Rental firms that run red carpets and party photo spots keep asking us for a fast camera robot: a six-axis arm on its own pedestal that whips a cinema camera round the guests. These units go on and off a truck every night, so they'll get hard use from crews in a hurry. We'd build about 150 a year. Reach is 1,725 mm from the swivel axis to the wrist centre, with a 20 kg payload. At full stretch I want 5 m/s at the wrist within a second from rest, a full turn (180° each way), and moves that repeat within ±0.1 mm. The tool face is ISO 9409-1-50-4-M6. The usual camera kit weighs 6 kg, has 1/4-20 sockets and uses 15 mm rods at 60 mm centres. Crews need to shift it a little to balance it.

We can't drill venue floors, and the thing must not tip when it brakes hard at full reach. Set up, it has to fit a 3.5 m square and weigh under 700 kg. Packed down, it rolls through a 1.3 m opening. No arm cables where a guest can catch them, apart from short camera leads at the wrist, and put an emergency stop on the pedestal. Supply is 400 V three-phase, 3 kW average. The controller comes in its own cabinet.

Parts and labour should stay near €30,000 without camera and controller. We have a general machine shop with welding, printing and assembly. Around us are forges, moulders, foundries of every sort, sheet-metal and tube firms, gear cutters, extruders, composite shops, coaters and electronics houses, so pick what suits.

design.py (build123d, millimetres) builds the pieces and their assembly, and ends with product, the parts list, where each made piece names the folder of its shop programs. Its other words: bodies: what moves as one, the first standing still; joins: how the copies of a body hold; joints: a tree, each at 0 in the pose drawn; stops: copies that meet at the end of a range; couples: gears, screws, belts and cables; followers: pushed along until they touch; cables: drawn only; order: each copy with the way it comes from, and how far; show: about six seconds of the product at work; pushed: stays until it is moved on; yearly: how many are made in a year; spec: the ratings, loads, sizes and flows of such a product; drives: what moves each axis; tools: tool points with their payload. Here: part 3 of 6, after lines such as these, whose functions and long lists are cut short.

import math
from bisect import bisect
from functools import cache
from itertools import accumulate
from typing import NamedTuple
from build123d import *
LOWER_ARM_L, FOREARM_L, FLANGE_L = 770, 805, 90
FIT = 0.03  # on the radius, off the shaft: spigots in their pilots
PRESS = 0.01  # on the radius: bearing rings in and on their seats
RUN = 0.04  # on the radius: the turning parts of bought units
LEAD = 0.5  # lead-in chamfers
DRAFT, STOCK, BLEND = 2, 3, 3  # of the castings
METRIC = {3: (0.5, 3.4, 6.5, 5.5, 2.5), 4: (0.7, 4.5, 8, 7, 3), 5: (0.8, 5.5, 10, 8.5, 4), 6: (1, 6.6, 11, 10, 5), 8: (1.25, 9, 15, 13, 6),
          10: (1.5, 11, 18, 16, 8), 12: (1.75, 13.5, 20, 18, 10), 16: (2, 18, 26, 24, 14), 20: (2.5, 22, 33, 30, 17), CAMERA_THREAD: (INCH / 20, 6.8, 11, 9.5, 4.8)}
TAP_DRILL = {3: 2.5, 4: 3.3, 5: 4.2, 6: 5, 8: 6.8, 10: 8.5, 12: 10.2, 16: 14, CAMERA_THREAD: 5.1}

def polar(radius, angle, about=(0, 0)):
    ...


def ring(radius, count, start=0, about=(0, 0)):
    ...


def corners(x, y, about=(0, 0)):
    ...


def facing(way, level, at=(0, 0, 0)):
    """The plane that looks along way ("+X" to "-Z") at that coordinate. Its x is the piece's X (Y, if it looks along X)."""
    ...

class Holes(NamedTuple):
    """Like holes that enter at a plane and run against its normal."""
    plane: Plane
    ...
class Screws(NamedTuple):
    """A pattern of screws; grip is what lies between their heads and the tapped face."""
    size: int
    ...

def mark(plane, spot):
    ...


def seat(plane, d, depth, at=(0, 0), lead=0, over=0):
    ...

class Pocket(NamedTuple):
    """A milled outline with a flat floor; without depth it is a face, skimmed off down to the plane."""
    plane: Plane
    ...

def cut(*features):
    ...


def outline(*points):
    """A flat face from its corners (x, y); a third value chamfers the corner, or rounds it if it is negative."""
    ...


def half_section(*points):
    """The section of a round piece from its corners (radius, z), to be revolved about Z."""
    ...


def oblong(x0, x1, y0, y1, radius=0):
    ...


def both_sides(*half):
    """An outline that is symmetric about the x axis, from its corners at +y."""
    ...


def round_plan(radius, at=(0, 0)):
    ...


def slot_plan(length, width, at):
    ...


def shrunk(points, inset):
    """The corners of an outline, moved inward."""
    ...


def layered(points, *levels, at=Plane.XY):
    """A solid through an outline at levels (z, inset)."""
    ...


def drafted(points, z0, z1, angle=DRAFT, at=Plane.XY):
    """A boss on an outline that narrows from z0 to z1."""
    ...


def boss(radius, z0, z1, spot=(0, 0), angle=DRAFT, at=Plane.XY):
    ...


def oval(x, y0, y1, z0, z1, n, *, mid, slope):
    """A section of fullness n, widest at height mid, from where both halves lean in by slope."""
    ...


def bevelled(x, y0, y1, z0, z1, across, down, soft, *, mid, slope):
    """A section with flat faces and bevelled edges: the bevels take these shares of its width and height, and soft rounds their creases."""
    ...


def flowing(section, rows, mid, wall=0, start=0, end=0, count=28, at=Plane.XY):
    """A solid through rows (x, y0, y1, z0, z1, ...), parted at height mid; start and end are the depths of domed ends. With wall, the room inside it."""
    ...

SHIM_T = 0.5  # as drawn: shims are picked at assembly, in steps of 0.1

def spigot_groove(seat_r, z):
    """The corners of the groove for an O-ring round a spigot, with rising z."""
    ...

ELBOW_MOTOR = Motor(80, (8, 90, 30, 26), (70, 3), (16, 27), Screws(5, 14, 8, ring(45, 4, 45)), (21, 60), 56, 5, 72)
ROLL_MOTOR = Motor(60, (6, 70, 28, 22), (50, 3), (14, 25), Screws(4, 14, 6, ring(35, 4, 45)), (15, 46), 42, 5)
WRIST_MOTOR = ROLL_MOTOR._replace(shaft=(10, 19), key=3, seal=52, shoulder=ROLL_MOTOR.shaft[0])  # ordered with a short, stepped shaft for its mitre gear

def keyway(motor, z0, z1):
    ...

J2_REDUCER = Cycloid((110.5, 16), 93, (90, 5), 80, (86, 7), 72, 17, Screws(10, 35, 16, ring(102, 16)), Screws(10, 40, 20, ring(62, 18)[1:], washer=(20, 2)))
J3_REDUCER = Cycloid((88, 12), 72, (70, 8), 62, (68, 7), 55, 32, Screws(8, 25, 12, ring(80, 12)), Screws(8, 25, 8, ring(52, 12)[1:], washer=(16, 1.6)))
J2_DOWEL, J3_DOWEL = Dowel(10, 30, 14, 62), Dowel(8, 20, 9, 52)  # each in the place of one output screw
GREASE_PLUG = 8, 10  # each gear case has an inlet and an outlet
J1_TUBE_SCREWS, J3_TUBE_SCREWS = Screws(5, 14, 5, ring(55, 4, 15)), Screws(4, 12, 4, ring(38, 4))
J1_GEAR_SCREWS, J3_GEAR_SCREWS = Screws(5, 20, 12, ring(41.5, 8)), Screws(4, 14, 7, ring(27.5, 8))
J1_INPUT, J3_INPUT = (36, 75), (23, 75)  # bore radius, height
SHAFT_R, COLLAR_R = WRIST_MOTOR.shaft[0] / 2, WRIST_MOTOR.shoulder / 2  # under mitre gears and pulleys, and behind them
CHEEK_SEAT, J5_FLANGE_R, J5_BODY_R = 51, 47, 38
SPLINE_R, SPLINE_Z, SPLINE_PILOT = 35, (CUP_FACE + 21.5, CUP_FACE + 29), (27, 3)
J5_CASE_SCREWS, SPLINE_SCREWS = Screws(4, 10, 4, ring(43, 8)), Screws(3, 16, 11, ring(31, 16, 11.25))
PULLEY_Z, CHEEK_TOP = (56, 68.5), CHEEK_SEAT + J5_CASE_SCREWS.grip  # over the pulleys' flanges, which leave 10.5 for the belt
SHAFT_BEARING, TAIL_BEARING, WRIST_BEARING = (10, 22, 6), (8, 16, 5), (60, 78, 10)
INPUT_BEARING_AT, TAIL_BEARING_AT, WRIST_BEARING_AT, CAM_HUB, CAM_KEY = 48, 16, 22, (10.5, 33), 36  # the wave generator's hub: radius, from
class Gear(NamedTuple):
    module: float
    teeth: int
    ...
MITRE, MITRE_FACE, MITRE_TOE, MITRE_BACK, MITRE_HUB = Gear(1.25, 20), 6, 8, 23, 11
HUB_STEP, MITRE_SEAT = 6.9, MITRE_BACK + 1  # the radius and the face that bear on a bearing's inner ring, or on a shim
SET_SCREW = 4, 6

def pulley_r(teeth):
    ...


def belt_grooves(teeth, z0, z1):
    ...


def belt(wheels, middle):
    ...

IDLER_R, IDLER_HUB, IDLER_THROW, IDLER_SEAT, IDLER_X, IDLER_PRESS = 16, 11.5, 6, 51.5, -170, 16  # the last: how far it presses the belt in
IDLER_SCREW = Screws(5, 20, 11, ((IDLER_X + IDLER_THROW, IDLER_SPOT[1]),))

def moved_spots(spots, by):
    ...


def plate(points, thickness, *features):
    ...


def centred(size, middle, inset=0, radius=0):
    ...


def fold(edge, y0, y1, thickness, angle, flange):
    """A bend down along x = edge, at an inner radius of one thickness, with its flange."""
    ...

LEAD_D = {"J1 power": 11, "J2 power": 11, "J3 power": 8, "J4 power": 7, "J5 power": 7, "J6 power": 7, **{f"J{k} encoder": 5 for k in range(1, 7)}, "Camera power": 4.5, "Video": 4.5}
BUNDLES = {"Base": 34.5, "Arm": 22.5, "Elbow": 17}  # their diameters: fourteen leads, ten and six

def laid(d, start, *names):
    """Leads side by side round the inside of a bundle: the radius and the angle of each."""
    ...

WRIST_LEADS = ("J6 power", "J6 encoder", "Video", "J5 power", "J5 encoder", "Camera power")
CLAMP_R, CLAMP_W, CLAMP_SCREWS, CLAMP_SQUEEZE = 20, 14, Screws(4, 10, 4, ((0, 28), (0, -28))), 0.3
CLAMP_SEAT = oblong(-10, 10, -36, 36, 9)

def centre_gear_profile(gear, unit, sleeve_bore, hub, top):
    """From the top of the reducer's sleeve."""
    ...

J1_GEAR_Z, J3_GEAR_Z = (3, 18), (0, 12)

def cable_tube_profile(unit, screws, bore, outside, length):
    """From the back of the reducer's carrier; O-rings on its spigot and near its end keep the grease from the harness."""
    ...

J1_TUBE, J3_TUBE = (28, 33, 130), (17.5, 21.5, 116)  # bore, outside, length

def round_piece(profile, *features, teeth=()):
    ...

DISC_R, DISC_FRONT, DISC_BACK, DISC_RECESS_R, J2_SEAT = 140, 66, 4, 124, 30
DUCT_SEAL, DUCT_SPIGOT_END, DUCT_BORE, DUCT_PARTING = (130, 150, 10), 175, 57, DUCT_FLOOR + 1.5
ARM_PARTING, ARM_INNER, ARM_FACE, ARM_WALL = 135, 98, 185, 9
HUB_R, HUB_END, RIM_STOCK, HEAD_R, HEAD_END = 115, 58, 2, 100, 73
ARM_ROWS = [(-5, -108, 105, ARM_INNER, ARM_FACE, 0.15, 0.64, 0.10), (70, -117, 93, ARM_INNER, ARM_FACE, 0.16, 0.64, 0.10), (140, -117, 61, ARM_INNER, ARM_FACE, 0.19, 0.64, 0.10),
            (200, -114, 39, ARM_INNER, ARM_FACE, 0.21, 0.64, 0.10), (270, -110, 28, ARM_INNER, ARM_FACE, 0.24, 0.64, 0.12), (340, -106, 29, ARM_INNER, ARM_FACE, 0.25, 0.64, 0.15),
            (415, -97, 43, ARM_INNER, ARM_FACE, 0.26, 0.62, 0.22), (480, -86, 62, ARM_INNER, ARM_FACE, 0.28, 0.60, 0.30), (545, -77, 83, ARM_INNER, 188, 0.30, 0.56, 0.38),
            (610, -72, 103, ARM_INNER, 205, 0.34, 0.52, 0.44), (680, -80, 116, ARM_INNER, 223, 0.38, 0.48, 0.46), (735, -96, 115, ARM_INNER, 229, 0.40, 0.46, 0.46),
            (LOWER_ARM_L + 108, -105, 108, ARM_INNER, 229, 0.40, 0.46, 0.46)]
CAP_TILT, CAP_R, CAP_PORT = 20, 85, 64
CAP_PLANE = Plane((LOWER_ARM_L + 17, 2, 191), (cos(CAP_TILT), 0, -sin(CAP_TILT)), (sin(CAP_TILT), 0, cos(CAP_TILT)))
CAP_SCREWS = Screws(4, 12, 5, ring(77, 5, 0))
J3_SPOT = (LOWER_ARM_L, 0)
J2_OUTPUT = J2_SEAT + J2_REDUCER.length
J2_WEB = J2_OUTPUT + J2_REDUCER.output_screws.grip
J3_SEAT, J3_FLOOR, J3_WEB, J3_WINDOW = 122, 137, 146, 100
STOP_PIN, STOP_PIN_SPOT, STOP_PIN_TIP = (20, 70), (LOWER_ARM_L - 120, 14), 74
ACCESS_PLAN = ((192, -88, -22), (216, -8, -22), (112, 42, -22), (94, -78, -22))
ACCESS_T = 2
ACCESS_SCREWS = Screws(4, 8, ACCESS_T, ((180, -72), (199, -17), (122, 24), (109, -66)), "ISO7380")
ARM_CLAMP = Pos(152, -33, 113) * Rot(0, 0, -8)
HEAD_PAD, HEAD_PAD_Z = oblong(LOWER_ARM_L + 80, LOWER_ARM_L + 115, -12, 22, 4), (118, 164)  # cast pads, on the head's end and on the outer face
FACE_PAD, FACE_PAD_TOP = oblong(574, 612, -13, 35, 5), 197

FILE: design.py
@cache
def arm_body():
    with BuildPart() as body:
        add(flowing(bevelled, ARM_ROWS, ARM_PARTING, end=106, count=34))
        revolve(half_section((0, HUB_END - RIM_STOCK), (HUB_R - 2, HUB_END - RIM_STOCK), (HUB_R + 0.5, ARM_PARTING), (HUB_R, 153, -12), (HUB_R - 16, ARM_FACE + 1.5, -8), (0, ARM_FACE + 1.5)))
        add(boss(HEAD_R, ARM_PARTING, HEAD_END, J3_SPOT))
        add([layered(HEAD_PAD, (HEAD_PAD_Z[0], 0.6), (ARM_PARTING, 0), (HEAD_PAD_Z[1], 1)), drafted(FACE_PAD, ARM_FACE - ARM_WALL, FACE_PAD_TOP, 5)])
        split(bisect_by=CAP_PLANE.offset(STOCK), keep=Keep.BOTTOM)
        add([boss(94, HUB_END - RIM_STOCK - 1, J2_OUTPUT - 7), boss(87, HEAD_END - 1, J3_SEAT - STOCK, J3_SPOT)], mode=Mode.SUBTRACT)
    return body.part


@cache
def arm_room(print_l=1):
    """The hollow of the lower arm, with its three mouths."""
    rows = [(40, -112, 98, *ARM_ROWS[0][3:]), *ARM_ROWS[1:-1], (LOWER_ARM_L + 25, *ARM_ROWS[-1][1:])]
    with BuildPart() as room:
        add(flowing(bevelled, rows, ARM_PARTING, ARM_WALL, count=24))
        split(bisect_by=CAP_PLANE.offset(-13), keep=Keep.BOTTOM)
        add([boss(HUB_R - 6, 90, J2_WEB + 2), boss(HEAD_R + 12, 90, J3_WEB, J3_SPOT), boss(24, 100, 151, STOP_PIN_SPOT)], mode=Mode.SUBTRACT)
        add(drafted(oblong(-12, 12, -38, 38, 8), -12, 2, at=Plane(ARM_CLAMP)), mode=Mode.SUBTRACT)
        mouth = DUCT_SEAL[1] / 2 - STOCK
        revolve(half_section((0, J2_WEB + 2), (94, J2_WEB + 2, -6), (94, 160, -10), (84, 174, -6), (mouth, 174), (mouth - 1, ARM_FACE + 2 + print_l), (0, ARM_FACE + 2 + print_l)))
        add(drafted([(x, y, -22) for x, y, _ in shrunk(ACCESS_PLAN, 14)], 160, ARM_FACE + 1 + print_l))
        add(boss(CAP_PORT + 1, J3_WEB - 1, 222 + print_l, (LOWER_ARM_L + 10, 0)))
    return room.part


J3_CASE_PLANE = facing("-Z", J3_SEAT, (*J3_SPOT, 0))
STOP_PIN_PLANE = facing("-Z", ARM_INNER + 1.5, (*STOP_PIN_SPOT, 0))
STOP_PIN_HOLE = Holes(STOP_PIN_PLANE, ((0, 0),), STOP_PIN[0], STOP_PIN[1] + STOP_PIN_TIP - ARM_INNER - 1.5, "blind", lead=LEAD)
J2_PLUG = 16, 16  # it shuts the way to the end screw, which is undone when the J2 motor is changed
ARM_FACES = [Pocket(CAP_PLANE, oblong(-150, 110, -130, 130)), Pocket(facing("-Z", HUB_END), round_plan(HUB_R + 5))]
ARM_GATE_FLAT = Pocket(facing("-X", 0.3 - HUB_R, (0, 0, ARM_PARTING)), round_plan(30), over=2)  # where the runner is milled off
# Four holes of the J2 output are drilled wider for the heads of the screws that hold the arm on the mill
ARM_FIXTURE = Holes(facing("-Z", J2_OUTPUT - 7), tuple((x, -y) for x, y in J2_REDUCER.output_screws.spots[1::4]), 16, 12, "twist-drilled")
ARM_WINDOW = seat(facing("+Z", J3_WEB), J3_WINDOW, J3_WEB - J3_FLOOR + 1, J3_SPOT)
ARM_CUTS = [seat(facing("-Z", J2_OUTPUT - 4), 194, 0, over=J2_OUTPUT - HUB_END - 3), seat(facing("-Z", J2_OUTPUT - 4), 2 * J2_REDUCER.cap[0], 4, lead=LEAD),
            seat(J3_CASE_PLANE, 180, 0, over=J3_SEAT - HEAD_END + 1), seat(J3_CASE_PLANE, 2 * J3_REDUCER.spigot[0], J3_FLOOR - J3_SEAT, lead=LEAD), J3_REDUCER.case_screws.tapped(J3_CASE_PLANE),
            seat(STOP_PIN_PLANE, 30, 0, over=3), STOP_PIN_HOLE, Holes(facing("+Z", J2_WEB), ((0, 0),), J2_PLUG[0], J2_WEB - J2_OUTPUT, "tapped through"),
            seat(facing("+Z", ARM_FACE + 1.5), DUCT_SEAL[1], 16, lead=1), seat(facing("+Z", J2_WEB), 146, 0, over=3), J2_REDUCER.output_screws.clear(facing("+Z", J2_WEB)),
            Pocket(facing("+Z", ARM_FACE), shrunk(ACCESS_PLAN, -0.5), ACCESS_T, 2), ACCESS_SCREWS.tapped(facing("+Z", ARM_FACE - ACCESS_T), 9),
            Pocket(Plane(ARM_CLAMP), CLAMP_SEAT, over=3), CLAMP_SCREWS.tapped(Plane(ARM_CLAMP)), CAP_SCREWS.tapped(CAP_PLANE),
            J2_DOWEL.slot(facing("-Z", J2_OUTPUT)), mark(facing("+Y", HUB_R - 1.5), (0, -DISC_FRONT - 6)), mark(facing("+Y", HEAD_R - 2), (LOWER_ARM_L, -HEAD_END - 6))]


def make_lower_arm():
    with BuildPart() as arm:
        add(arm_body())
        add(arm_room(), mode=Mode.SUBTRACT)
        cut(*ARM_FACES, *ARM_CUTS, ARM_WINDOW, ARM_GATE_FLAT)
        cut(ARM_FIXTURE)
    return arm.part


ACCESS_HOLES = ACCESS_SCREWS.clear(facing("+Z", ACCESS_T))
CAP_PROFILE = [(0, 11), (34, 11), (CAP_PORT - 2, 5), (CAP_PORT + 2, 0), (CAP_R, 0, LEAD), (CAP_R, 5, -3), (38, 15.5, -220), (0, 15.5)]
CAP_HOLES = CAP_SCREWS.clear(facing("+Z", CAP_SCREWS.grip), over=6)


def make_access_plate():
    return plate(ACCESS_PLAN, ACCESS_T, ACCESS_HOLES)


def make_elbow_cap():
    return round_piece(CAP_PROFILE, CAP_HOLES)


# ---------------------------------------------------------------- elbow: drawn from J3, x along the forearm, y up, z toward the lower arm
ELBOW_WALL, ELBOW_FLAT, ELBOW_FLAT_R, NOSE = 9, 70, 148, 196
ELBOW_ROWS = [(-168, -108, 92, -146, 72, 2.9), (-50, -132, 103, -146, 78, 2.8), (20, -141, 106, -134, 84, 2.6), (95, -148, 101, -113, 91, 2.4),
              (145, -144, 89, -103, 91, 2.25), (175, -129, 82, -94, 87, 2.15), (192, -106, 79, -85, 82, 2.05), (NOSE + STOCK + 1, -83, 78, -79, 79, 2)]
PADS = ((-38, 46, 123, 30), (100, 128, 109, 14))  # on its top: from, to, height, half width
PAD_HOLES = Holes(facing("+Y", PADS[0][2]), corners(30, 18, (4, 0)), 6, 10, "tapped", over=1)
NOSE_HOLES = Holes(facing("+X", NOSE), ((-86, 18), (-86, -18)), 6, 8, "tapped", over=1)
COVER_SEAM = (122, -30)  # x and z
ELBOW_COVER_WALL = 4.5
ELBOW_COVER_SCREWS = Screws(5, 16, 6, ((98, 87), (-45, 91), (-131, 63), (-131, -79), (-45, -120), (98, -134)))
COVER_BOSS_R, COVER_BOSS_Z, COVER_BOSS_WAYS = 11, (5, COVER_SEAM[1] - STOCK), (90, 90, 135, 225, 270, 270)  # for those screws; the way out through the wall from each
J3_OUTPUT = J3_SEAT - J3_REDUCER.length
J3_GEAR, J3_PINION, J3_RATIO = Gear(1.25, 100), Gear(1.25, 26), 36.57
J3_MOTOR_SPOT = (-J3_GEAR.pitch_r - J3_PINION.pitch_r, 0)
CHAMBER_Z, PLATE_T, J3_WAY = (32, 50), 12, 70
# The motor plate is drawn from its joint face, with z toward the motors and y down.
MOTOR_PLATE_PLAN = ((82, -82, -81), (82, 123, -9), (0, 123, -40), (-124, 60, -14), (-124, -60, -14), (-30, -82, -80))
MOTOR_PLATE_SCREWS = Screws(5, 20, PLATE_T, (*(polar(74, a) for a in (5, 230, 280, 320)), (-110, 51), (-110, -51), (-72, 72), (20, 116)))
PLATE_DOWEL, PLATE_DOWELS = (5, 16), ((45, 100), polar(74, 255))
ELBOW_CLAMP_SPOT = (54, 0)
STAND_T = 5
STAND_SCREWS = Screws(5, 12, STAND_T, ((-3, -36), (-3, -56)))  # for the bracket of the wrist's coupling
J3_GREASE_X, J3_GREASE_Y = -3, (97, -127.5)  # the ports of the J3 gear case, in the housing's top and belly
J4_TEETH, J4_MOTOR_TEETH, J4_CENTRES, J4_DRIVE_ANGLE, J4_RATIO = 40, 28, 84.5, 208, 50  # the belt is 340 long
J4_DRIVE_SPOT = polar(J4_CENTRES, J4_DRIVE_ANGLE)  # y and z
BRACKET_X, BRACKET_GROOVE, BRACKET_EAR, BRACKET_TRAVEL = (66, 80), 2, 40, 3
BRACKET_SCREWS = Screws(6, 20, 10, tuple((sum(BRACKET_X) / 2, side * BRACKET_EAR - J4_DRIVE_SPOT[0]) for side in (1, -1)), washer=(12, 1.6))
SLEEVE_R, ROLL_BEARING, ROLL_SEAL = 58, (70, 100, 16), (80, 100, 8)
ROLL_HOUSING_SCREWS = Screws(5, 16, 4.5, ring(70.5, 8, 22.5))

STOP_BLOCK, STOP_PAD = (102, 140, 19, 22), 17  # from, to, half height, thickness; the height of its buffers
STOP_BLOCK_SCREWS = Screws(8, 20, 11, ((111, 0), (131, 0)))
STOP_DOWEL, STOP_DOWELS = (8, 20), ((121, 12), (121, -12))  # they take the blow
NOSE_PLANE = facing("+X", NOSE)


def flipped(screws):
    """The same pattern, seen from the other side."""
    return screws._replace(spots=tuple((x, -y) for x, y in screws.spots))


@cache
def elbow_skin(wall=0):
    rows = [*ELBOW_ROWS[:-3], (168, -134, 83, -96, 88, 2.2)] if wall else ELBOW_ROWS
    return flowing(oval, rows, 0, wall, start=75, count=22)


def cover_side(x, z, draft=0):
    return drafted(oblong(-260, x, -240, 200), z, -200, -draft)


@cache
def elbow_body():
    with BuildPart() as body:
        add(elbow_skin())
        add(layered(oblong(ELBOW_ROWS[0][0] + 0.7, ELBOW_ROWS[-1][0] - 0.1, -200, 200), (-160, 3), (0, 0), (160, 3)), mode=Mode.INTERSECT)
        add(boss(HEAD_R - 1, 0, ELBOW_FLAT + STOCK))
        add([layered(oblong(x0, x1, 70, top + 1, 2), (-half, 1), (0, 0), (half, 1)) for x0, x1, top, half in PADS])
        add(cover_side(COVER_SEAM[0] - 5, COVER_SEAM[1] - STOCK, 1.5), mode=Mode.SUBTRACT)
    return body.part


@cache
def elbow_room(print_l=1):
    """The hollow of the elbow housing."""
    with BuildPart() as room:
        add(elbow_skin(ELBOW_WALL))
        add(boss(ELBOW_FLAT_R + 30, 100, SLEEVE_R + 2), mode=Mode.SUBTRACT)
        add(drafted(shrunk(MOTOR_PLATE_PLAN, -1), -80, STOCK - CHAMBER_Z[0], 1.2, facing("-Z", 0)), mode=Mode.SUBTRACT)
        add([boss(COVER_BOSS_R, *COVER_BOSS_Z, spot) for spot in ELBOW_COVER_SCREWS.spots], mode=Mode.SUBTRACT)
        add(drafted(oblong(J3_GREASE_X - 10, J3_GREASE_X + 10, -160, 120), 80, CHAMBER_Z[0] + 0.5), mode=Mode.SUBTRACT)
        add(boss(62, CHAMBER_Z[0] - STOCK - 1, CHAMBER_Z[1] - STOCK))
        add(boss(SLEEVE_R - STOCK, 160, NOSE + STOCK + 1 + print_l, angle=0, at=facing("+X", 0)))
    return room.part


CHAMBER_PLANE, COVER_PLANE, FLAT_PLANE = facing("-Z", CHAMBER_Z[0]), facing("-Z", COVER_SEAM[1]), facing("+Z", ELBOW_FLAT)
CHAMBER_PLAN = shrunk(MOTOR_PLATE_PLAN, -2)
ELBOW_FACES = [Pocket(NOSE_PLANE, round_plan(120)), Pocket(COVER_PLANE, oblong(-200, COVER_SEAM[0], -150, 190), over=150), Pocket(CHAMBER_PLANE, CHAMBER_PLAN, over=CHAMBER_Z[0] - COVER_SEAM[1] + 1)]
ELBOW_CUTS = [seat(FLAT_PLANE, 2 * ELBOW_FLAT_R, 0, over=24), seat(FLAT_PLANE, 2 * J3_REDUCER.cap[0], ELBOW_FLAT - J3_OUTPUT, lead=LEAD), seat(facing("+Z", J3_OUTPUT), J3_WAY, 22),
              STOP_BLOCK_SCREWS.tapped(FLAT_PLANE, 13), Holes(FLAT_PLANE, STOP_DOWELS, STOP_DOWEL[0], STOP_DOWEL[1] / 2, "reamed", lead=LEAD),
              seat(CHAMBER_PLANE, 132, CHAMBER_Z[1] - CHAMBER_Z[0]), seat(CHAMBER_PLANE, 46, CHAMBER_Z[1] - CHAMBER_Z[0], J3_MOTOR_SPOT),
              J3_REDUCER.output_screws.clear(facing("-Z", CHAMBER_Z[1]), J3_OUTPUT - CHAMBER_Z[1]), MOTOR_PLATE_SCREWS.tapped(CHAMBER_PLANE),
              Holes(CHAMBER_PLANE, PLATE_DOWELS, PLATE_DOWEL[0], PLATE_DOWEL[1] / 2, "reamed", lead=LEAD), flipped(ELBOW_COVER_SCREWS).tapped(COVER_PLANE),
              seat(NOSE_PLANE, 2 * SLEEVE_R, 40, lead=1), ROLL_HOUSING_SCREWS.tapped(NOSE_PLANE), NOSE_HOLES]
J3_DOWEL_SLOT, ELBOW_MARK = J3_DOWEL.slot(facing("+Z", J3_OUTPUT)), mark(facing("+Y", HEAD_R - 3), (0, 3 - ELBOW_FLAT))
J3_GREASE_HOLES = [Holes(facing(way, y), ((J3_GREASE_X, -math.copysign(sum(CHAMBER_Z) / 2, y)),), GREASE_PLUG[0], GREASE_PLUG[1] + 3, "tapped", over=5) for way, y in zip(("+Y", "-Y"), J3_GREASE_Y)]
J3_GREASE_WAYS = [hole._replace(d=TAP_DRILL[hole.d], depth=abs(y) - 64, kind="through") for hole, y in zip(J3_GREASE_HOLES, J3_GREASE_Y)]


def make_elbow_housing():
    with BuildPart() as housing:
        add(elbow_body())
        add(elbow_room(), mode=Mode.SUBTRACT)
        cut(*ELBOW_FACES, *ELBOW_CUTS, PAD_HOLES, J3_DOWEL_SLOT, ELBOW_MARK, *J3_GREASE_WAYS)
        cut(*J3_GREASE_HOLES)
    return housing.part


def scallops(half, floor):
    """Round the cover's screws, open to the outside."""
    plan = ((40, -half), (40, half), (-half, half, 0.5 - half), (-half, -half, 0.5 - half))
    return [drafted(plan, floor, -150, -DRAFT, Plane(Pos(*spot) * Rot(0, 0, turn))) for spot, turn in zip(ELBOW_COVER_SCREWS.spots, COVER_BOSS_WAYS)]


@cache
def elbow_cover_body():
    with BuildPart() as body:
        add(elbow_skin())
        add(cover_side(COVER_SEAM[0] - 0.5, COVER_SEAM[1] + 2, -1), mode=Mode.INTERSECT)
        add(scallops(6.5, COVER_SEAM[1] - ELBOW_COVER_SCREWS.grip - 1.5), mode=Mode.SUBTRACT)
    return body.part


@cache
def elbow_cover_room():
    with BuildPart() as room:
        add(elbow_skin(ELBOW_COVER_WALL))
        add(scallops(6.2 + ELBOW_COVER_WALL, COVER_SEAM[1] + 2.5), mode=Mode.SUBTRACT)
    return room.part


ELBOW_COVER_FACE = Pocket(facing("+Z", COVER_SEAM[1]), oblong(-200, 150, -190, 150))
ELBOW_COVER_HOLES = [ELBOW_COVER_SCREWS.clear(ELBOW_COVER_FACE.plane), Holes(COVER_PLANE.offset(ELBOW_COVER_SCREWS.grip), flipped(ELBOW_COVER_SCREWS).spots, 10, 0, "seat", over=2)]


def make_elbow_cover():
    with BuildPart() as cover:
        add(elbow_cover_body())
        add(elbow_cover_room(), mode=Mode.SUBTRACT)
        cut(ELBOW_COVER_FACE, *ELBOW_COVER_HOLES)
    return cover.part


J3_GEAR_PROFILE = centre_gear_profile(J3_GEAR, J3_REDUCER, J3_INPUT[0], *J3_GEAR_Z)
J3_GEAR_HOLES = J3_GEAR_SCREWS.clear(facing("+Z", J3_GEAR_Z[1]), J3_GEAR_Z[1])
J3_PINION_Z, J3_PINION_HUB, J3_SET_SCREW = (4, 14, 28), 14.5, (5, 6)  # from the motor's face: hub, teeth, end
J3_PINION_PROFILE = [(ELBOW_MOTOR.shaft[0] / 2 + 0.01, J3_PINION_Z[0], LEAD), (J3_PINION_HUB, J3_PINION_Z[0], LEAD), (J3_PINION_HUB, J3_PINION_Z[1]), (J3_PINION.tip_r, J3_PINION_Z[1], LEAD),
                     (J3_PINION.tip_r, J3_PINION_Z[2], LEAD), (ELBOW_MOTOR.shaft[0] / 2 + 0.01, J3_PINION_Z[2], LEAD)]
J3_KEYWAY = keyway(ELBOW_MOTOR, J3_PINION_Z[0], J3_PINION_Z[2])
J3_PINION_SET = Holes(facing("+Y", J3_PINION_HUB), ((0, -9),), J3_SET_SCREW[0], 9, "tapped through")
J3_TUBE_PROFILE = cable_tube_profile(J3_REDUCER, J3_TUBE_SCREWS, *J3_TUBE)
J3_TUBE_HOLES = J3_TUBE_SCREWS.clear(facing("-Z", -J3_TUBE_SCREWS.grip))
PLATE_TOP = facing("+Z", PLATE_T)
BRACKET_WAY = Pocket(PLATE_TOP, oblong(BRACKET_X[0] - FIT, BRACKET_X[1] + FIT, 14, 135, 6.5), BRACKET_GROOVE, 0)
DOWEL_LINE = math.degrees(math.atan2(*(a - b for a, b in zip(PLATE_DOWELS[0][::-1], PLATE_DOWELS[1][::-1]))))
DOWEL_SLOT = Pocket(Plane(Pos(*PLATE_DOWELS[0]) * Rot(0, 0, DOWEL_LINE) * Rot(180, 0, 0)), slot_plan(PLATE_DOWEL[0] + 3, PLATE_DOWEL[0] + 0.04, (0, 0)), PLATE_DOWEL[1] / 2 + 1, 0)  # it points at the other dowel
MOTOR_PLATE_CUTS = [seat(facing("-Z", 0), 2 * J3_TUBE[1], PLATE_T, lead=1), seat(PLATE_TOP, ELBOW_MOTOR.pilot[0], 4, J3_MOTOR_SPOT, LEAD), seat(PLATE_TOP.offset(-4), 42, PLATE_T - 4, J3_MOTOR_SPOT),
                    ELBOW_MOTOR.screws._replace(spots=moved_spots(ELBOW_MOTOR.screws.spots, J3_MOTOR_SPOT)).tapped(PLATE_TOP), MOTOR_PLATE_SCREWS.clear(PLATE_TOP),
                    Holes(PLATE_TOP, PLATE_DOWELS[1:], PLATE_DOWEL[0] + 0.02, PLATE_T), CLAMP_SCREWS._replace(spots=moved_spots(CLAMP_SCREWS.spots, ELBOW_CLAMP_SPOT)).tapped(PLATE_TOP),
                    BRACKET_SCREWS.tapped(PLATE_TOP.offset(-BRACKET_GROOVE), PLATE_T - BRACKET_GROOVE), STAND_SCREWS.tapped(PLATE_TOP)._replace(depth=8.5)]


def make_j3_gear():
    return round_piece(J3_GEAR_PROFILE, J3_GEAR_HOLES, teeth=(J3_GEAR, *J3_GEAR_Z))


def make_j3_pinion():
    return round_piece(J3_PINION_PROFILE, J3_KEYWAY, J3_PINION_SET, teeth=(J3_PINION, *J3_PINION_Z[1:]))


def make_j3_cable_tube():
    return round_piece(J3_TUBE_PROFILE, J3_TUBE_HOLES)


def make_motor_plate():
    return plate(MOTOR_PLATE_PLAN, PLATE_T, *MOTOR_PLATE_CUTS, DOWEL_SLOT, BRACKET_WAY)


# The wrist has a harness of its own, which plugs into the arm's under the elbow cover; the J4 belt slips off over its plug
# The bracket for this coupling and for the arm's last clamp is drawn from the face that carries them: x toward the motor plate, y up.
STAND_BEND, STAND_FOOT, STAND_CLAMP = CHAMBER_Z[0] - PLATE_T - 2 * STAND_T, oblong(0, 22, 28, 64), (-40, 0)
COUPLING, COUPLING_SPOT, COUPLING_SCREWS = (24, 28, 36), (-52, 58), Screws(4, 10, 4, ((-6, 19), (-6, -19)))  # length, width and height of each half; where they meet
STAND_PLAN = ((STAND_BEND, 28), (STAND_BEND, 64), (-30, 64, -10), (-50, 84, -5), (-66, 84, -5), (-66, 31, -5), (-50, 20, -5), (-50, -36, -5), (-30, -36, -5), (-30, 0, -20), (-5, 28, -10))
STAND_HOLES = CLAMP_SCREWS._replace(spots=(*moved_spots(CLAMP_SCREWS.spots, STAND_CLAMP), *moved_spots(COUPLING_SCREWS.spots, COUPLING_SPOT))).tapped(facing("+Z", STAND_T), STAND_T)
STAND_FOOT_HOLES = STAND_SCREWS._replace(spots=tuple((-y, -x - CLAMP_R) for x, y in STAND_SCREWS.spots)).clear(facing("+X", STAND_BEND + 2 * STAND_T))


def make_coupling_bracket():
    with BuildPart() as bracket:
        extrude(outline(*STAND_PLAN), STAND_T)
        add(fold(STAND_BEND, STAND_PLAN[0][1], STAND_PLAN[1][1], STAND_T, 90, plate(STAND_FOOT, STAND_T)))
        cut(STAND_HOLES, STAND_FOOT_HOLES)
    return bracket.part


def make_wrist_socket():
    length, width, height = COUPLING
    with BuildPart() as socket:
        extrude(facing("+X", -length) * outline(*centred((width, height), (0, height / 2), 0, 2)), length)
        extrude(outline(*oblong(-12, 0, -width / 2 - 10, width / 2 + 10, 3)), COUPLING_SCREWS.grip)
        cut(Pocket(facing("+X", 0), centred((width, height), (0, height / 2), 2, 2), 10, 0), COUPLING_SCREWS.clear(facing("+Z", COUPLING_SCREWS.grip)))
    return socket.part


def make_wrist_plug():
    length, width, height = COUPLING
    with BuildPart() as plug:
        extrude(facing("+X", 0) * outline(*centred((width, height), (0, height / 2), 0.5, 2)), length)
        extrude(facing("+X", 0) * outline(*centred((width, height), (0, height / 2), 2 + RUN, 2)), -9.5)
        extrude(facing("-Y", 0) * outline((-6, height + 0.2), (6, height + 0.2), (6, height - 1), (10, height - 1), (10, height + 1), (18, height + 2), (18, height + 4), (-6, height + 2)), 5, both=True)  # its latch
    return plug.part


STOP_BLOCK_PLAN = oblong(STOP_BLOCK[0], STOP_BLOCK[1], -STOP_BLOCK[2], STOP_BLOCK[2], 2)
STOP_PAD_PLAN, STOP_PAD_T = ((STOP_BLOCK[0] + 2, 0), (STOP_BLOCK[1] - 2, 0), (STOP_BLOCK[1] - 2, STOP_PAD, -4), (STOP_BLOCK[0] + 2, STOP_PAD, -4)), 20
STOP_BLOCK_HOLES = [STOP_BLOCK_SCREWS.clear(facing("+Z", STOP_BLOCK[3]), STOP_BLOCK[3]), Holes(facing("-Z", 0), STOP_DOWELS, STOP_DOWEL[0] + 0.02, STOP_DOWEL[1] / 2 + 1, "reamed", lead=LEAD)]


def make_stop_block():
    return plate(STOP_BLOCK_PLAN, STOP_BLOCK[3], *STOP_BLOCK_HOLES)


@cache
def make_stop_pad():
    with BuildPart() as pad:
        extrude(outline(*STOP_PAD_PLAN), STOP_PAD_T / 2, both=True)
    return pad.part


# ---------------------------------------------------------------- J4 drive
# The motor drives a belt, and that a hollow strain wave gear on the forearm's axis: the last stage has no play, and is greased for life.
# The bracket is drawn from the motor's face: x up, y toward its foot. It slides in a groove of the motor plate to tighten the belt.
BRACKET_T, BRACKET_FOOT = BRACKET_X[1] - BRACKET_X[0], CHAMBER_Z[0] - PLATE_T + BRACKET_GROOVE - J4_DRIVE_SPOT[1]
BRACKET_HALF, BRACKET_NECK, BRACKET_TOE = 32, 25, BRACKET_EAR + 10
BRACKET_PLAN = [(side * x, *rest) for side in (1, -1) for x, *rest in ((BRACKET_HALF, -BRACKET_HALF, -8), (BRACKET_HALF, BRACKET_HALF, -8), (BRACKET_NECK, BRACKET_HALF + 8, -8),
                                                                       (BRACKET_NECK, BRACKET_FOOT - BRACKET_SCREWS.grip, -5.5), (BRACKET_TOE, BRACKET_FOOT - BRACKET_SCREWS.grip, -1),
                                                                       (BRACKET_TOE, BRACKET_FOOT, -1))[::side]]
BRACKET_CUTS = [ROLL_MOTOR.screws.tapped(facing("+Z", BRACKET_T), BRACKET_T), seat(facing("-Z", 0), ROLL_MOTOR.pilot[0], BRACKET_T, lead=LEAD)]
BRACKET_SLOTS = [Pocket(facing("+Y", BRACKET_FOOT), slot_plan(7 + 2 * BRACKET_TRAVEL, 7, (side * BRACKET_EAR, -BRACKET_T / 2)), BRACKET_SCREWS.grip + 0.5, 0) for side in (1, -1)]
# Belt, pulleys, reducer, spindle, roll housing and forearm tube have J3's x as their z.
J4_BELT_Z, J4_PULLEY_Z, J4_MOTOR_HUB = 90.5, (85, 96), (12, 71)  # radius, from
J4_MOTOR_SET = Holes(facing("+Y", J4_MOTOR_HUB[0]), ((0, -J4_MOTOR_HUB[1] - 7),), SET_SCREW[0], J4_MOTOR_HUB[0] - ROLL_MOTOR.shaft[0] / 2 + 1, "tapped through")
# The reducer is a sealed unit of size 25, 115 across and 55.5 long, with a bore of 29. Its crossed roller bearing locates the forearm; a ball bearing that floats in the nose shares the bending.
J4_INPUT, J4_CAM = (14.5, 19, 93, 148.5), (31, 126, 134)  # its hollow shaft: bore, outside, from, to; radius, from, to
J4_CASE, J4_PILOT, J4_RACE = (57.5, 99), (55, 116, 125), (47, 112, 122)  # radius and rear face; radius, from, to
J4_OUTPUT, J4_OUTPUT_PILOT = (45, 138.5), (30, 145)  # radius and face
J4_TUBE = (12, 14, 83.5, 164)  # it keeps the leads off the fast shaft: bore, outside, from, to
ROLL_REAR, ROLL_BEARING_AT = 120, NOSE - ROLL_BEARING[2]
RING_R, RING_T, ROLL_SEAT = 77, 10, ROLL_BEARING[1] / 2 + PRESS
SPINDLE_BORE, SPINDLE_R, SPINDLE_FLANGE, FLARE_R = 24, ROLL_BEARING[0] / 2, (207, 219), 65
SPINDLE_END, SPINDLE_MOUTH = ROLL_BEARING_AT - 0.2, (36, 205)  # radius and floor
J4_CASE_SCREWS, J4_OUTPUT_SCREWS = Screws(4, 30, 22, ring(51, 12, 15)), Screws(4, 40, 34, ring(38.5, 16))
J4_PULLEY_SCREWS, SPINDLE_SCREWS, HUB_SCREWS = Screws(3, 10, 4.5, ring(16.75, 6)), Screws(6, 16, 5, ring(53, 8)), Screws(5, 30, 20, ring(29.5, 12, 15))
J4_INPUT_HOLES, J4_OUTPUT_HOLES = J4_PULLEY_SCREWS.tapped(facing("-Z", J4_INPUT[2])), J4_OUTPUT_SCREWS.tapped(facing("+Z", J4_OUTPUT[1]))
TUBE_R, TUBE_BORE, TUBE_SPIGOT, TUBE_FLANGE = 52, 41, 44, (74, 53, 59.5)
FORK_REAR = -335
TUBE_END = FOREARM_L + FORK_REAR
TUBE_SCREWS = Screws(6, 25, 12, corners(41.5, 54))  # a straight driver reaches them past the flare
SPINDLE_PROFILE = [(SPINDLE_BORE, SPINDLE_END, LEAD), (SPINDLE_R + PRESS, SPINDLE_END, LEAD), (SPINDLE_R + PRESS, NOSE), (ROLL_SEAL[0] / 2, NOSE, 1), (ROLL_SEAL[0] / 2, SPINDLE_FLANGE[0]), (FLARE_R, SPINDLE_FLANGE[0], LEAD),
                   (FLARE_R, SPINDLE_FLANGE[1], LEAD), (TUBE_BORE - FIT, SPINDLE_FLANGE[1]), (TUBE_BORE - FIT, SPINDLE_FLANGE[1] + 4, LEAD), (SPINDLE_MOUTH[0], SPINDLE_FLANGE[1] + 4, 2), SPINDLE_MOUTH,
                   (SPINDLE_BORE, SPINDLE_MOUTH[1], 2)]
SPINDLE_HOLES = [HUB_SCREWS.clear(facing("+Z", SPINDLE_MOUTH[1]))._replace(depth=SPINDLE_MOUTH[1] - SPINDLE_END, sink=(9, SPINDLE_MOUTH[1] - SPINDLE_END - HUB_SCREWS.grip)),
                 SPINDLE_SCREWS.clear(facing("-Z", SPINDLE_FLANGE[0]), SPINDLE_FLANGE[1] - SPINDLE_FLANGE[0])]
# The hub is screwed to the reducer's output on the bench, and the spindle to the hub, through the forearm tube. The hub's face shuts the bearing's inner ring in.
ROLL_HUB_PROFILE = [(J4_OUTPUT_PILOT[0], J4_OUTPUT[1], LEAD), (*J4_OUTPUT, LEAD), (J4_OUTPUT[0], SPINDLE_END - 2, LEAD), (SPINDLE_R + 3, SPINDLE_END - 2), (SPINDLE_R + 3, SPINDLE_END),
                    (SPINDLE_BORE - FIT, SPINDLE_END), (SPINDLE_BORE - FIT, SPINDLE_END + 4, LEAD), (SPINDLE_BORE - 3, SPINDLE_END + 4), (J4_TUBE[0], J4_TUBE[3] + 2), (J4_TUBE[0], J4_TUBE[3]),
                    (J4_TUBE[1], J4_TUBE[3]), (J4_TUBE[1], J4_INPUT[3] + 1.5, LEAD), (J4_OUTPUT_PILOT[0], J4_INPUT[3] + 1.5)]
ROLL_HUB_HOLES = [J4_OUTPUT_SCREWS.clear(facing("+Z", SPINDLE_END), SPINDLE_END - J4_OUTPUT[1]), HUB_SCREWS.tapped(facing("+Z", SPINDLE_END))]
J4_TUBE_PROFILE = [(J4_TUBE[0], J4_TUBE[2], LEAD), (J4_TUBE[1] - LEAD, J4_TUBE[2]), (J4_TUBE[1] - LEAD, J4_INPUT[3] + 0.5), (J4_TUBE[1] - FIT, J4_INPUT[3] + 1.5), (J4_TUBE[1] - FIT, J4_TUBE[3], LEAD),
                   (J4_TUBE[0], J4_TUBE[3], 0.3)]
ROLL_HOUSING_PROFILE = [(J4_PILOT[0], ROLL_REAR, LEAD), (SLEEVE_R - FIT, ROLL_REAR, 1), (SLEEVE_R - FIT, NOSE), (RING_R, NOSE, LEAD), (RING_R, NOSE + RING_T, 1),
                        (ROLL_SEAT, NOSE + RING_T, 1), (ROLL_SEAT, ROLL_BEARING_AT - 1), (J4_OUTPUT[0] + 1, ROLL_BEARING_AT - 1), (J4_OUTPUT[0] + 1, J4_PILOT[2], LEAD), J4_PILOT[::2]]
ROLL_HOUSING_HOLES = [ROLL_HOUSING_SCREWS.clear(facing("+Z", NOSE + RING_T), RING_T), J4_CASE_SCREWS.tapped(facing("-Z", J4_PILOT[2])), mark(facing("+X", RING_R), (0, NOSE + RING_T / 2))]
TUBE_PROFILE = [(TUBE_BORE, SPINDLE_FLANGE[1], LEAD), (FLARE_R, SPINDLE_FLANGE[1], LEAD), (FLARE_R, SPINDLE_FLANGE[1] + 8, -12), (TUBE_R, SPINDLE_FLANGE[1] + 36, -70),
                (TUBE_R, TUBE_END - TUBE_SCREWS.grip, -1.5), (TUBE_FLANGE[0], TUBE_END - TUBE_SCREWS.grip, LEAD), (TUBE_FLANGE[0], TUBE_END, LEAD), (TUBE_SPIGOT - FIT, TUBE_END),
                (TUBE_SPIGOT - FIT, TUBE_END + 4, LEAD), (TUBE_BORE, TUBE_END + 4, LEAD)]
TUBE_FLATS = oblong(-TUBE_FLANGE[1], TUBE_FLANGE[1], -TUBE_FLANGE[2], TUBE_FLANGE[2])
TUBE_HOLES = [SPINDLE_SCREWS.tapped(facing("-Z", SPINDLE_FLANGE[1])), TUBE_SCREWS.clear(facing("+Z", TUBE_END)), mark(facing("+X", FLARE_R), (0, SPINDLE_FLANGE[1] + 3.5))]
# The wrist's six leads lie in a coil from the spindle to this grommet, which slides out of the tube with the wrist.
GROMMET_Z, GROMMET_R, COIL_R = (325, 345), TUBE_BORE + 0.3, 29
GROMMET_SLOTS = {name: (LEAD_D[name] - 0.4, angle) for name, (_, angle) in laid(BUNDLES["Elbow"], -35, *WRIST_LEADS).items()}  # width and angle


def make_drive_bracket():
    return plate(BRACKET_PLAN, BRACKET_T, *BRACKET_CUTS, *BRACKET_SLOTS)


def make_j4_motor_pulley():
    """Its flange is behind the belt, and that of the reducer's pulley before it: each pulley slides into the closed belt."""
    r, (hub, start), bore, (low, high) = pulley_r(J4_MOTOR_TEETH), J4_MOTOR_HUB, ROLL_MOTOR.shaft[0] / 2 + 0.01, J4_PULLEY_Z
    with BuildPart() as pulley:
        revolve(half_section((bore, start, LEAD), (hub, start, LEAD), (hub, low - 1), (r + 2.5, low - 1), (r + 2.5, low), (r, low), (r, high, LEAD), (bore, high)))
        belt_grooves(J4_MOTOR_TEETH, low, high)
        cut(J4_MOTOR_SET, keyway(ROLL_MOTOR, start, high))
    return pulley.part


def make_j4_pulley():
    r, (bore, pilot, face, _), (low, high) = pulley_r(J4_TEETH), J4_INPUT, J4_PULLEY_Z
    heads = face - J4_PULLEY_SCREWS.grip
    with BuildPart() as pulley:
        revolve(half_section((bore - LEAD, heads), (pilot + 2, heads), (pilot + 2, low), (r, low, LEAD), (r, high), (r + 2.5, high), (r + 2.5, high + 1), (pilot, high + 1, LEAD), (pilot, face), (bore - LEAD, face)))
        belt_grooves(J4_TEETH, low, high)
        cut(J4_PULLEY_SCREWS.clear(facing("-Z", heads)))
    return pulley.part


def make_j4_belt():
    return belt([(0, 0, pulley_r(J4_TEETH)), (*J4_DRIVE_SPOT, pulley_r(J4_MOTOR_TEETH))], J4_BELT_Z)


def make_j4_case():
    (flange, rear), (pilot, step, face), (race, low, high), room, shaft = J4_CASE, J4_PILOT, J4_RACE, J4_OUTPUT[0], J4_INPUT[1]
    return round_piece([(shaft, rear), (flange, rear, 1), (flange, step, LEAD), (pilot - FIT, step), (pilot - FIT, face, LEAD), (room, face), (room, high), (race, high), (race, low), (shaft, low)],
                       J4_CASE_SCREWS.clear(facing("-Z", rear), face - rear))


def make_j4_wave_generator():
    (bore, outside, start, end), (cam, low, high) = J4_INPUT, J4_CAM
    return round_piece([(bore, start), (outside - RUN, start, 0.3), (outside - RUN, low + RUN), (cam - RUN, low + RUN), (cam - RUN, high - RUN), (outside - RUN, high - RUN), (outside - RUN, end, 0.3), (bore, end, LEAD)],
                       J4_INPUT_HOLES)


def make_j4_output():
    (r, face), (pilot, end), (race, rear, front), (cam, low, high), shaft = J4_OUTPUT, J4_OUTPUT_PILOT, J4_RACE, J4_CAM, J4_INPUT[1]
    return round_piece([(shaft, rear + RUN), (race - RUN, rear + RUN), (race - RUN, front - RUN), (r - RUN, front - RUN), (r - RUN, face, LEAD), (pilot - FIT, face), (pilot - FIT, end, LEAD), (shaft, end),
                        (shaft, high), (cam, high), (cam, low), (shaft, low)], J4_OUTPUT_HOLES)


def make_j4_cable_tube():
    return round_piece(J4_TUBE_PROFILE)


def make_roll_spindle():
    return round_piece(SPINDLE_PROFILE, *SPINDLE_HOLES)


def make_roll_hub():
    return round_piece(ROLL_HUB_PROFILE, *ROLL_HUB_HOLES)


def make_tube_grommet():
    with BuildPart() as grommet:
        with BuildSketch(Plane.XY.offset(GROMMET_Z[0])):
            Circle(GROMMET_R)
            for width, angle in GROMMET_SLOTS.values():
                with Locations(polar(GROMMET_R, angle)):
                    SlotCenterToCenter(2 * (GROMMET_R - COIL_R), width, angle, mode=Mode.SUBTRACT)
        extrude(amount=GROMMET_Z[1] - GROMMET_Z[0])
    return grommet.part


def make_roll_housing():
    return round_piece(ROLL_HOUSING_PROFILE, *ROLL_HOUSING_HOLES)


def make_forearm_tube():
    with BuildPart() as tube:
        revolve(half_section(*TUBE_PROFILE))
        with BuildSketch(Plane.XY.offset(TUBE_END)):
            Circle(TUBE_FLANGE[0] + 1)
            add(outline(*TUBE_FLATS), mode=Mode.SUBTRACT)
        extrude(amount=-TUBE_SCREWS.grip - 2, mode=Mode.SUBTRACT)
        cut(*TUBE_HOLES)
    return tube.part


# ---------------------------------------------------------------- fork: drawn from the wrist centre, with the elbow's axes
FORK_FRONT, FORK_TAIL = -116, -380
FORK_HALF, FORK_END_R, FORK_RIM, CHEEK_GAP, COVER_T = 55, 61, 60, 44.5, 12
FORK_NOSE = (-130, FORK_HALF, -400), (FORK_END_R, FORK_END_R + 3, -FORK_END_R + 0.5)
FORK_PLAN = both_sides((FORK_REAR - STOCK - 1, FORK_HALF, -3), *FORK_NOSE)
BELT_ROOM_PLAN = shrunk(both_sides((FORK_REAR + 3, FORK_HALF, -40), *FORK_NOSE), 11.5)
FORK_COVER_PLAN = shrunk(both_sides((FORK_TAIL, FORK_HALF, -50), *FORK_NOSE), 2)
COVER_ROOM_PLAN, COVER_ROOM, COVER_BEVEL = shrunk(BELT_ROOM_PLAN, 3), 9.5, 7
COVER_SCREWS = Screws(4, 12, 5, tuple((x, side * y) for side in (1, -1) for x, y in (*((x, 48.3) for x in (-327, -260, -212, -192, -124)), (-57, 51.7), polar(54.3, 82), polar(54.3, 30))))
J5_CENTRES, J6_CENTRES, MOTOR_REACH = 274, 284, 28  # with their idlers, belts 650 and 670 long; from a mitre's apex to its motor
J5_RATIO, J6_RATIO = 100, 50
HOLDER_X, HOLDER_HALF, HOLDER_TOP = (-J6_CENTRES - MOTOR_REACH, MOTOR_REACH - J5_CENTRES), 30, 36
FORK_PAD, BELLY, BELLY_T = 57, -58, 3
HOLDER_SCREWS = Screws(6, 25, 14.5, corners(14, 12, (-272, 0)))
LEAD_SCREWS = Screws(4, 12, 4, ((-278, 0), (-232, 12), (-232, -12)))
BELLY_PLAN = oblong(-305, -122, -38, 38, 10)
BELLY_SCREWS = Screws(4, 10, BELLY_T, tuple((x, y) for x in (-290, -213, -136) for y in (32, -32)), "ISO7380")
FEED_SPOTS, FEED_THREAD = ((-209, 14), (-209, -14)), (10, 1)
# The support bearing lies between the cartridge's shoulder and the lip of a sleeve, which two jack screws draw from the far cheek.
# It faces the wrist's near bearing, and a shim under the lip takes up the play of both
SUPPORT_BEARING, SUPPORT_SHIM, SUPPORT_SCREWS = (35, 62, 9), (50, 62), J5_CASE_SCREWS._replace(spots=J5_CASE_SCREWS.spots[1::2])
CHEEK_FLOOR = CHEEK_SEAT + 2  # of the belt rooms, as cast
CARTRIDGE_SCREWS = Screws(4, 14, 6, ring(25, 4, 45))
CARTRIDGE_PILOT, CARTRIDGE_SEAT, CARTRIDGE_SHOULDER = 19, 30, 44
PAD_PLANE, BELLY_PLANE, REAR_PLANE = facing("+Y", FORK_PAD), facing("-Y", BELLY), facing("-X", FORK_REAR)


@cache
def fork_body():
    with BuildPart() as body:
        add(layered(FORK_PLAN, (-FORK_RIM - RIM_STOCK, 2), (0, 0), (FORK_RIM + RIM_STOCK, 2)))
        add(layered(oblong(-300, -196, 40, FORK_PAD + 2.5, 2), (-24, 1), (0, 0), (24, 1)))
        add(layered(oblong(BELLY_PLAN[0][0] - 2, FORK_FRONT - 4, BELLY - STOCK, -40, 2), (-40, 1.4), (0, 0), (40, 1.4)))
        add([drafted(BELT_ROOM_PLAN, way * (FORK_RIM + 3), way * CHEEK_FLOOR, 3) for way in (1, -1)], mode=Mode.SUBTRACT)
    return body.part


def fork_gap(reach=80):
    """Between the cheeks."""
    return layered(oblong(FORK_FRONT, reach, -reach, reach, 3), (-CHEEK_GAP, 5), (4 - CHEEK_GAP, 1.5), (0, 0), (CHEEK_GAP - 4, 1.5), (CHEEK_GAP, 5))


@cache
def fork_room(print_l=1):
    """The motor room."""
    with BuildPart() as room:
        add(layered(oblong(-314, FORK_FRONT - 6, -47, 47, 8), (-43, 5), (-39, 1.4), (0, 0), (39, 1.4), (43, 5)))
        add(layered(oblong(-293, HOLDER_X[1] - 4, HOLDER_TOP - 2, 60, 3), (-19, 0), (19, 0)), mode=Mode.SUBTRACT)
        add(layered(oblong(HOLDER_X[1] - 8, HOLDER_X[1] + 10, HOLDER_TOP - 4, 60, 3), (-12, 0), (12, 0)), mode=Mode.SUBTRACT)
        add(layered(oblong(-300, -128, BELLY - STOCK - print_l, -30, 3), (-25, 1), (0, 0), (25, 1)))
        add(boss(TUBE_SPIGOT - STOCK, -FORK_REAR + STOCK + 1 + print_l, 305, angle=0, at=facing("-X", 0)))
    return room.part


FORK_FACES = [*(Pocket(facing(way, side * FORK_RIM), oblong(-350, 75, -75, 75)) for way, side in (("+Z", 1), ("-Z", -1))), Pocket(REAR_PLANE, oblong(-70, 70, -70, 70)),
              Pocket(PAD_PLANE, oblong(-310, -186, -35, 35)), Pocket(BELLY_PLANE, oblong(-315, -112, -50, 50))]
HOLDER_PAD = Pocket(facing("-Y", HOLDER_TOP), oblong(-299, HOLDER_X[1], -23, 23, 10.5), over=5)

def cheek_cuts(way, side, screws, centres):
    return [seat(facing(way, side * CHEEK_SEAT), 2 * J5_FLANGE_R + 2, 0, over=STOCK), seat(facing(way, side * CHEEK_SEAT), 2 * J5_BODY_R, 8, lead=LEAD), screws.tapped(facing(way, side * CHEEK_SEAT), 8),
            seat(facing(way, side * CHEEK_FLOOR), 62, 13, (-centres, 0)), COVER_SCREWS.tapped(facing(way, side * FORK_RIM)),
            seat(facing(way, side * IDLER_SEAT), 2 * (IDLER_HUB + IDLER_THROW + 1.5), 0, IDLER_SCREW.spots[0], over=STOCK), IDLER_SCREW.tapped(facing(way, side * IDLER_SEAT), 10)]


FORK_CUTS = [*cheek_cuts("+Z", 1, J5_CASE_SCREWS, J5_CENTRES), *cheek_cuts("-Z", -1, SUPPORT_SCREWS, J6_CENTRES),
             seat(REAR_PLANE, 2 * TUBE_SPIGOT, 24, lead=LEAD), TUBE_SCREWS.tapped(REAR_PLANE), BELLY_SCREWS.tapped(BELLY_PLANE, 13), HOLDER_PAD,
             HOLDER_SCREWS.clear(PAD_PLANE, FORK_PAD - HOLDER_TOP), LEAD_SCREWS.tapped(PAD_PLANE), Holes(PAD_PLANE, FEED_SPOTS, FEED_THREAD[0], 12, "tapped through", fine=FEED_THREAD[1])]
FORK_MARK = mark(facing("+Y", FORK_END_R), (0, -CHEEK_GAP - 6))


def make_fork():
    with BuildPart() as fork:
        add(fork_body())
        add([fork_gap(), fork_room()], mode=Mode.SUBTRACT)
        cut(*FORK_FACES, *FORK_CUTS, FORK_MARK)
    return fork.part


FORK_COVER_CUTS = [Pocket(facing("-Z", 0), COVER_ROOM_PLAN, COVER_ROOM), Holes(facing("+Z", COVER_T), COVER_SCREWS.spots, METRIC[4][1], COVER_T, "through", (11, COVER_T - COVER_SCREWS.grip))]


@cache
def make_fork_cover():
    with BuildPart() as cover:
        add(layered(FORK_COVER_PLAN, (0, 0), (COVER_T - COVER_BEVEL + 1, 0), (COVER_T, COVER_BEVEL - 1)))
        cut(*FORK_COVER_CUTS)
    return cover.part


CHEEK_PLUG = [(J5_BODY_R - FIT, CARTRIDGE_SHOULDER, LEAD), (J5_BODY_R - FIT, CHEEK_SEAT), (J5_FLANGE_R, CHEEK_SEAT, LEAD), (J5_FLANGE_R, CHEEK_TOP, LEAD)]  # the outside of sleeve and input cover
SUPPORT_SEAT, SUPPORT_LIP = SUPPORT_BEARING[1] / 2 - PRESS, (27, CARTRIDGE_SHOULDER + SUPPORT_BEARING[2] + SHIM_T)
SUPPORT_PROFILE = [(SUPPORT_SEAT, CARTRIDGE_SHOULDER, LEAD), *CHEEK_PLUG, (SUPPORT_LIP[0], CHEEK_TOP, 0.3), SUPPORT_LIP, (SUPPORT_SEAT, SUPPORT_LIP[1])]
SUPPORT_HOLES = [SUPPORT_SCREWS.clear(facing("+Z", CHEEK_TOP)), SUPPORT_SCREWS._replace(spots=J5_CASE_SCREWS.spots[2::4]).tapped(facing("+Z", CHEEK_TOP), SUPPORT_SCREWS.grip)]
SHAFT_SEAT, SHAFT_SEAL = SHAFT_BEARING[1] / 2 - PRESS / 2, (10, 19, 7)
INPUT_LIP = (SHAFT_SEAL[1] / 2, INPUT_BEARING_AT + SHAFT_BEARING[2])
INPUT_COVER_PROFILE = [(SPLINE_R, CARTRIDGE_SHOULDER, LEAD), *CHEEK_PLUG, (INPUT_LIP[0], CHEEK_TOP, 0.2), INPUT_LIP, (SHAFT_SEAT, INPUT_LIP[1]), (SHAFT_SEAT, SPLINE_Z[1], 0.3), (SPLINE_R, SPLINE_Z[1])]
INPUT_COVER_HOLES = [J5_CASE_SCREWS.clear(facing("+Z", CHEEK_TOP)), SPLINE_SCREWS._replace(grip=SPLINE_SCREWS.grip + SPLINE_Z[0] - SPLINE_Z[1]).clear(facing("+Z", CHEEK_TOP), CHEEK_TOP - SPLINE_Z[1])]
WRIST_JOURNAL = (WRIST_BEARING[0] / 2 - PRESS, WRIST_BEARING_AT + WRIST_BEARING[2])
JOURNAL_PROFILE = [(SPLINE_PILOT[0], WRIST_BEARING_AT, LEAD), (WRIST_JOURNAL[0], WRIST_BEARING_AT, LEAD), WRIST_JOURNAL, (32.5, WRIST_JOURNAL[1]), (SPLINE_R, WRIST_JOURNAL[1] + 1), (SPLINE_R, SPLINE_Z[0], LEAD),
                   (SPLINE_PILOT[0], SPLINE_Z[0], LEAD)]
JOURNAL_HOLES = SPLINE_SCREWS.tapped(facing("+Z", SPLINE_Z[0]))._replace(depth=6)


def make_support_sleeve():
    return round_piece(SUPPORT_PROFILE, *SUPPORT_HOLES)


def make_j5_input_cover():
    return round_piece(INPUT_COVER_PROFILE, *INPUT_COVER_HOLES)


def make_j5_journal():
    return round_piece(JOURNAL_PROFILE, JOURNAL_HOLES)


BELLY_HOLES = BELLY_SCREWS.clear(facing("+Z", BELLY_T))


def make_belly_cover():
    return plate(BELLY_PLAN, BELLY_T, BELLY_HOLES)


# The motor holder has the fork's axes. It is screwed to a milled pad, square against that pad's shoulder
# Its mitre gears, like the pair in the wrist body, run in semi-fluid EP grease, NLGI 00, a third full; the inlet and the outlet lie behind the belly cover.
HOLDER_PLAN = ((-HOLDER_HALF, -HOLDER_HALF, 3), (HOLDER_TOP, -HOLDER_HALF, 8), (HOLDER_TOP, HOLDER_HALF, 8), (-HOLDER_HALF, HOLDER_HALF, 3))
HOLDER_ENDS = facing("-X", HOLDER_X[0]), facing("+X", HOLDER_X[1])
HOLDER_SIDES = facing("+Z", HOLDER_HALF, (-J5_CENTRES, 0, 0)), facing("-Z", -HOLDER_HALF, (-J6_CENTRES, 0, 0))
HOLDER_CUTS = [*(cuts for end in HOLDER_ENDS for cuts in (seat(end, WRIST_MOTOR.pilot[0], 4, lead=LEAD), seat(end.offset(-4), 30, 34), WRIST_MOTOR.screws.tapped(end))),
               *(cuts for side in HOLDER_SIDES for cuts in (seat(side, 2 * CARTRIDGE_PILOT, HOLDER_HALF - 4, lead=LEAD), CARTRIDGE_SCREWS.tapped(side))),
               HOLDER_SCREWS.tapped(facing("+Y", HOLDER_TOP))._replace(depth=12)]
HOLDER_GREASE_HOLES = Holes(facing("-Y", -HOLDER_HALF), ((-J5_CENTRES, 17), (-J6_CENTRES, -17)), GREASE_PLUG[0], HOLDER_HALF - CARTRIDGE_PILOT + 1, "tapped through")


def make_motor_holder():
    with BuildPart() as holder:
        extrude(facing("+X", HOLDER_X[0]) * outline(*HOLDER_PLAN), HOLDER_X[1] - HOLDER_X[0])
        cut(*HOLDER_CUTS, HOLDER_GREASE_HOLES)
    return holder.part


# Cartridges and cross shafts are drawn from the apex of their mitre gear. An O-ring on the pilot and a lip seal between the bearings keep the grease from the belts
SHAFT_BEARINGS = (MITRE_SEAT, PULLEY_Z[0] - 1 - SHAFT_BEARING[2])
CARTRIDGE_JOURNAL, CARTRIDGE_GROOVE, SHAFT_SEAL_AT = SUPPORT_BEARING[0] / 2 - PRESS, MITRE_SEAT + 3, SHAFT_BEARINGS[1] - 1 - SHAFT_SEAL[2]
CARTRIDGE_PROFILE = [(SHAFT_SEAT, MITRE_SEAT, LEAD), (CARTRIDGE_PILOT - FIT, MITRE_SEAT, LEAD), *spigot_groove(CARTRIDGE_PILOT, CARTRIDGE_GROOVE), (CARTRIDGE_PILOT - FIT, CARTRIDGE_SEAT), (30, CARTRIDGE_SEAT, LEAD),
                     (30, CARTRIDGE_SEAT + CARTRIDGE_SCREWS.grip, LEAD), (20, CARTRIDGE_SEAT + CARTRIDGE_SCREWS.grip), (20, CARTRIDGE_SHOULDER), (CARTRIDGE_JOURNAL, CARTRIDGE_SHOULDER),
                     (CARTRIDGE_JOURNAL, PULLEY_Z[0] - 1, LEAD), (SHAFT_SEAT, PULLEY_Z[0] - 1, LEAD), (SHAFT_SEAT, SHAFT_BEARINGS[1]), (SHAFT_SEAL[1] / 2, SHAFT_BEARINGS[1], LEAD),
                     (SHAFT_SEAL[1] / 2, MITRE_SEAT + SHAFT_BEARING[2]), (SHAFT_SEAT, MITRE_SEAT + SHAFT_BEARING[2])]
CARTRIDGE_HOLES = CARTRIDGE_SCREWS.clear(facing("+Z", CARTRIDGE_SEAT + CARTRIDGE_SCREWS.grip))
CROSS_SHAFT_PROFILE = [(0, MITRE_TOE + 2), (SHAFT_R, MITRE_TOE + 2, LEAD), (SHAFT_R, PULLEY_Z[1], LEAD), (0, PULLEY_Z[1])]
TAIL_SHOULDER = TAIL_BEARING_AT + TAIL_BEARING[2] + 0.3
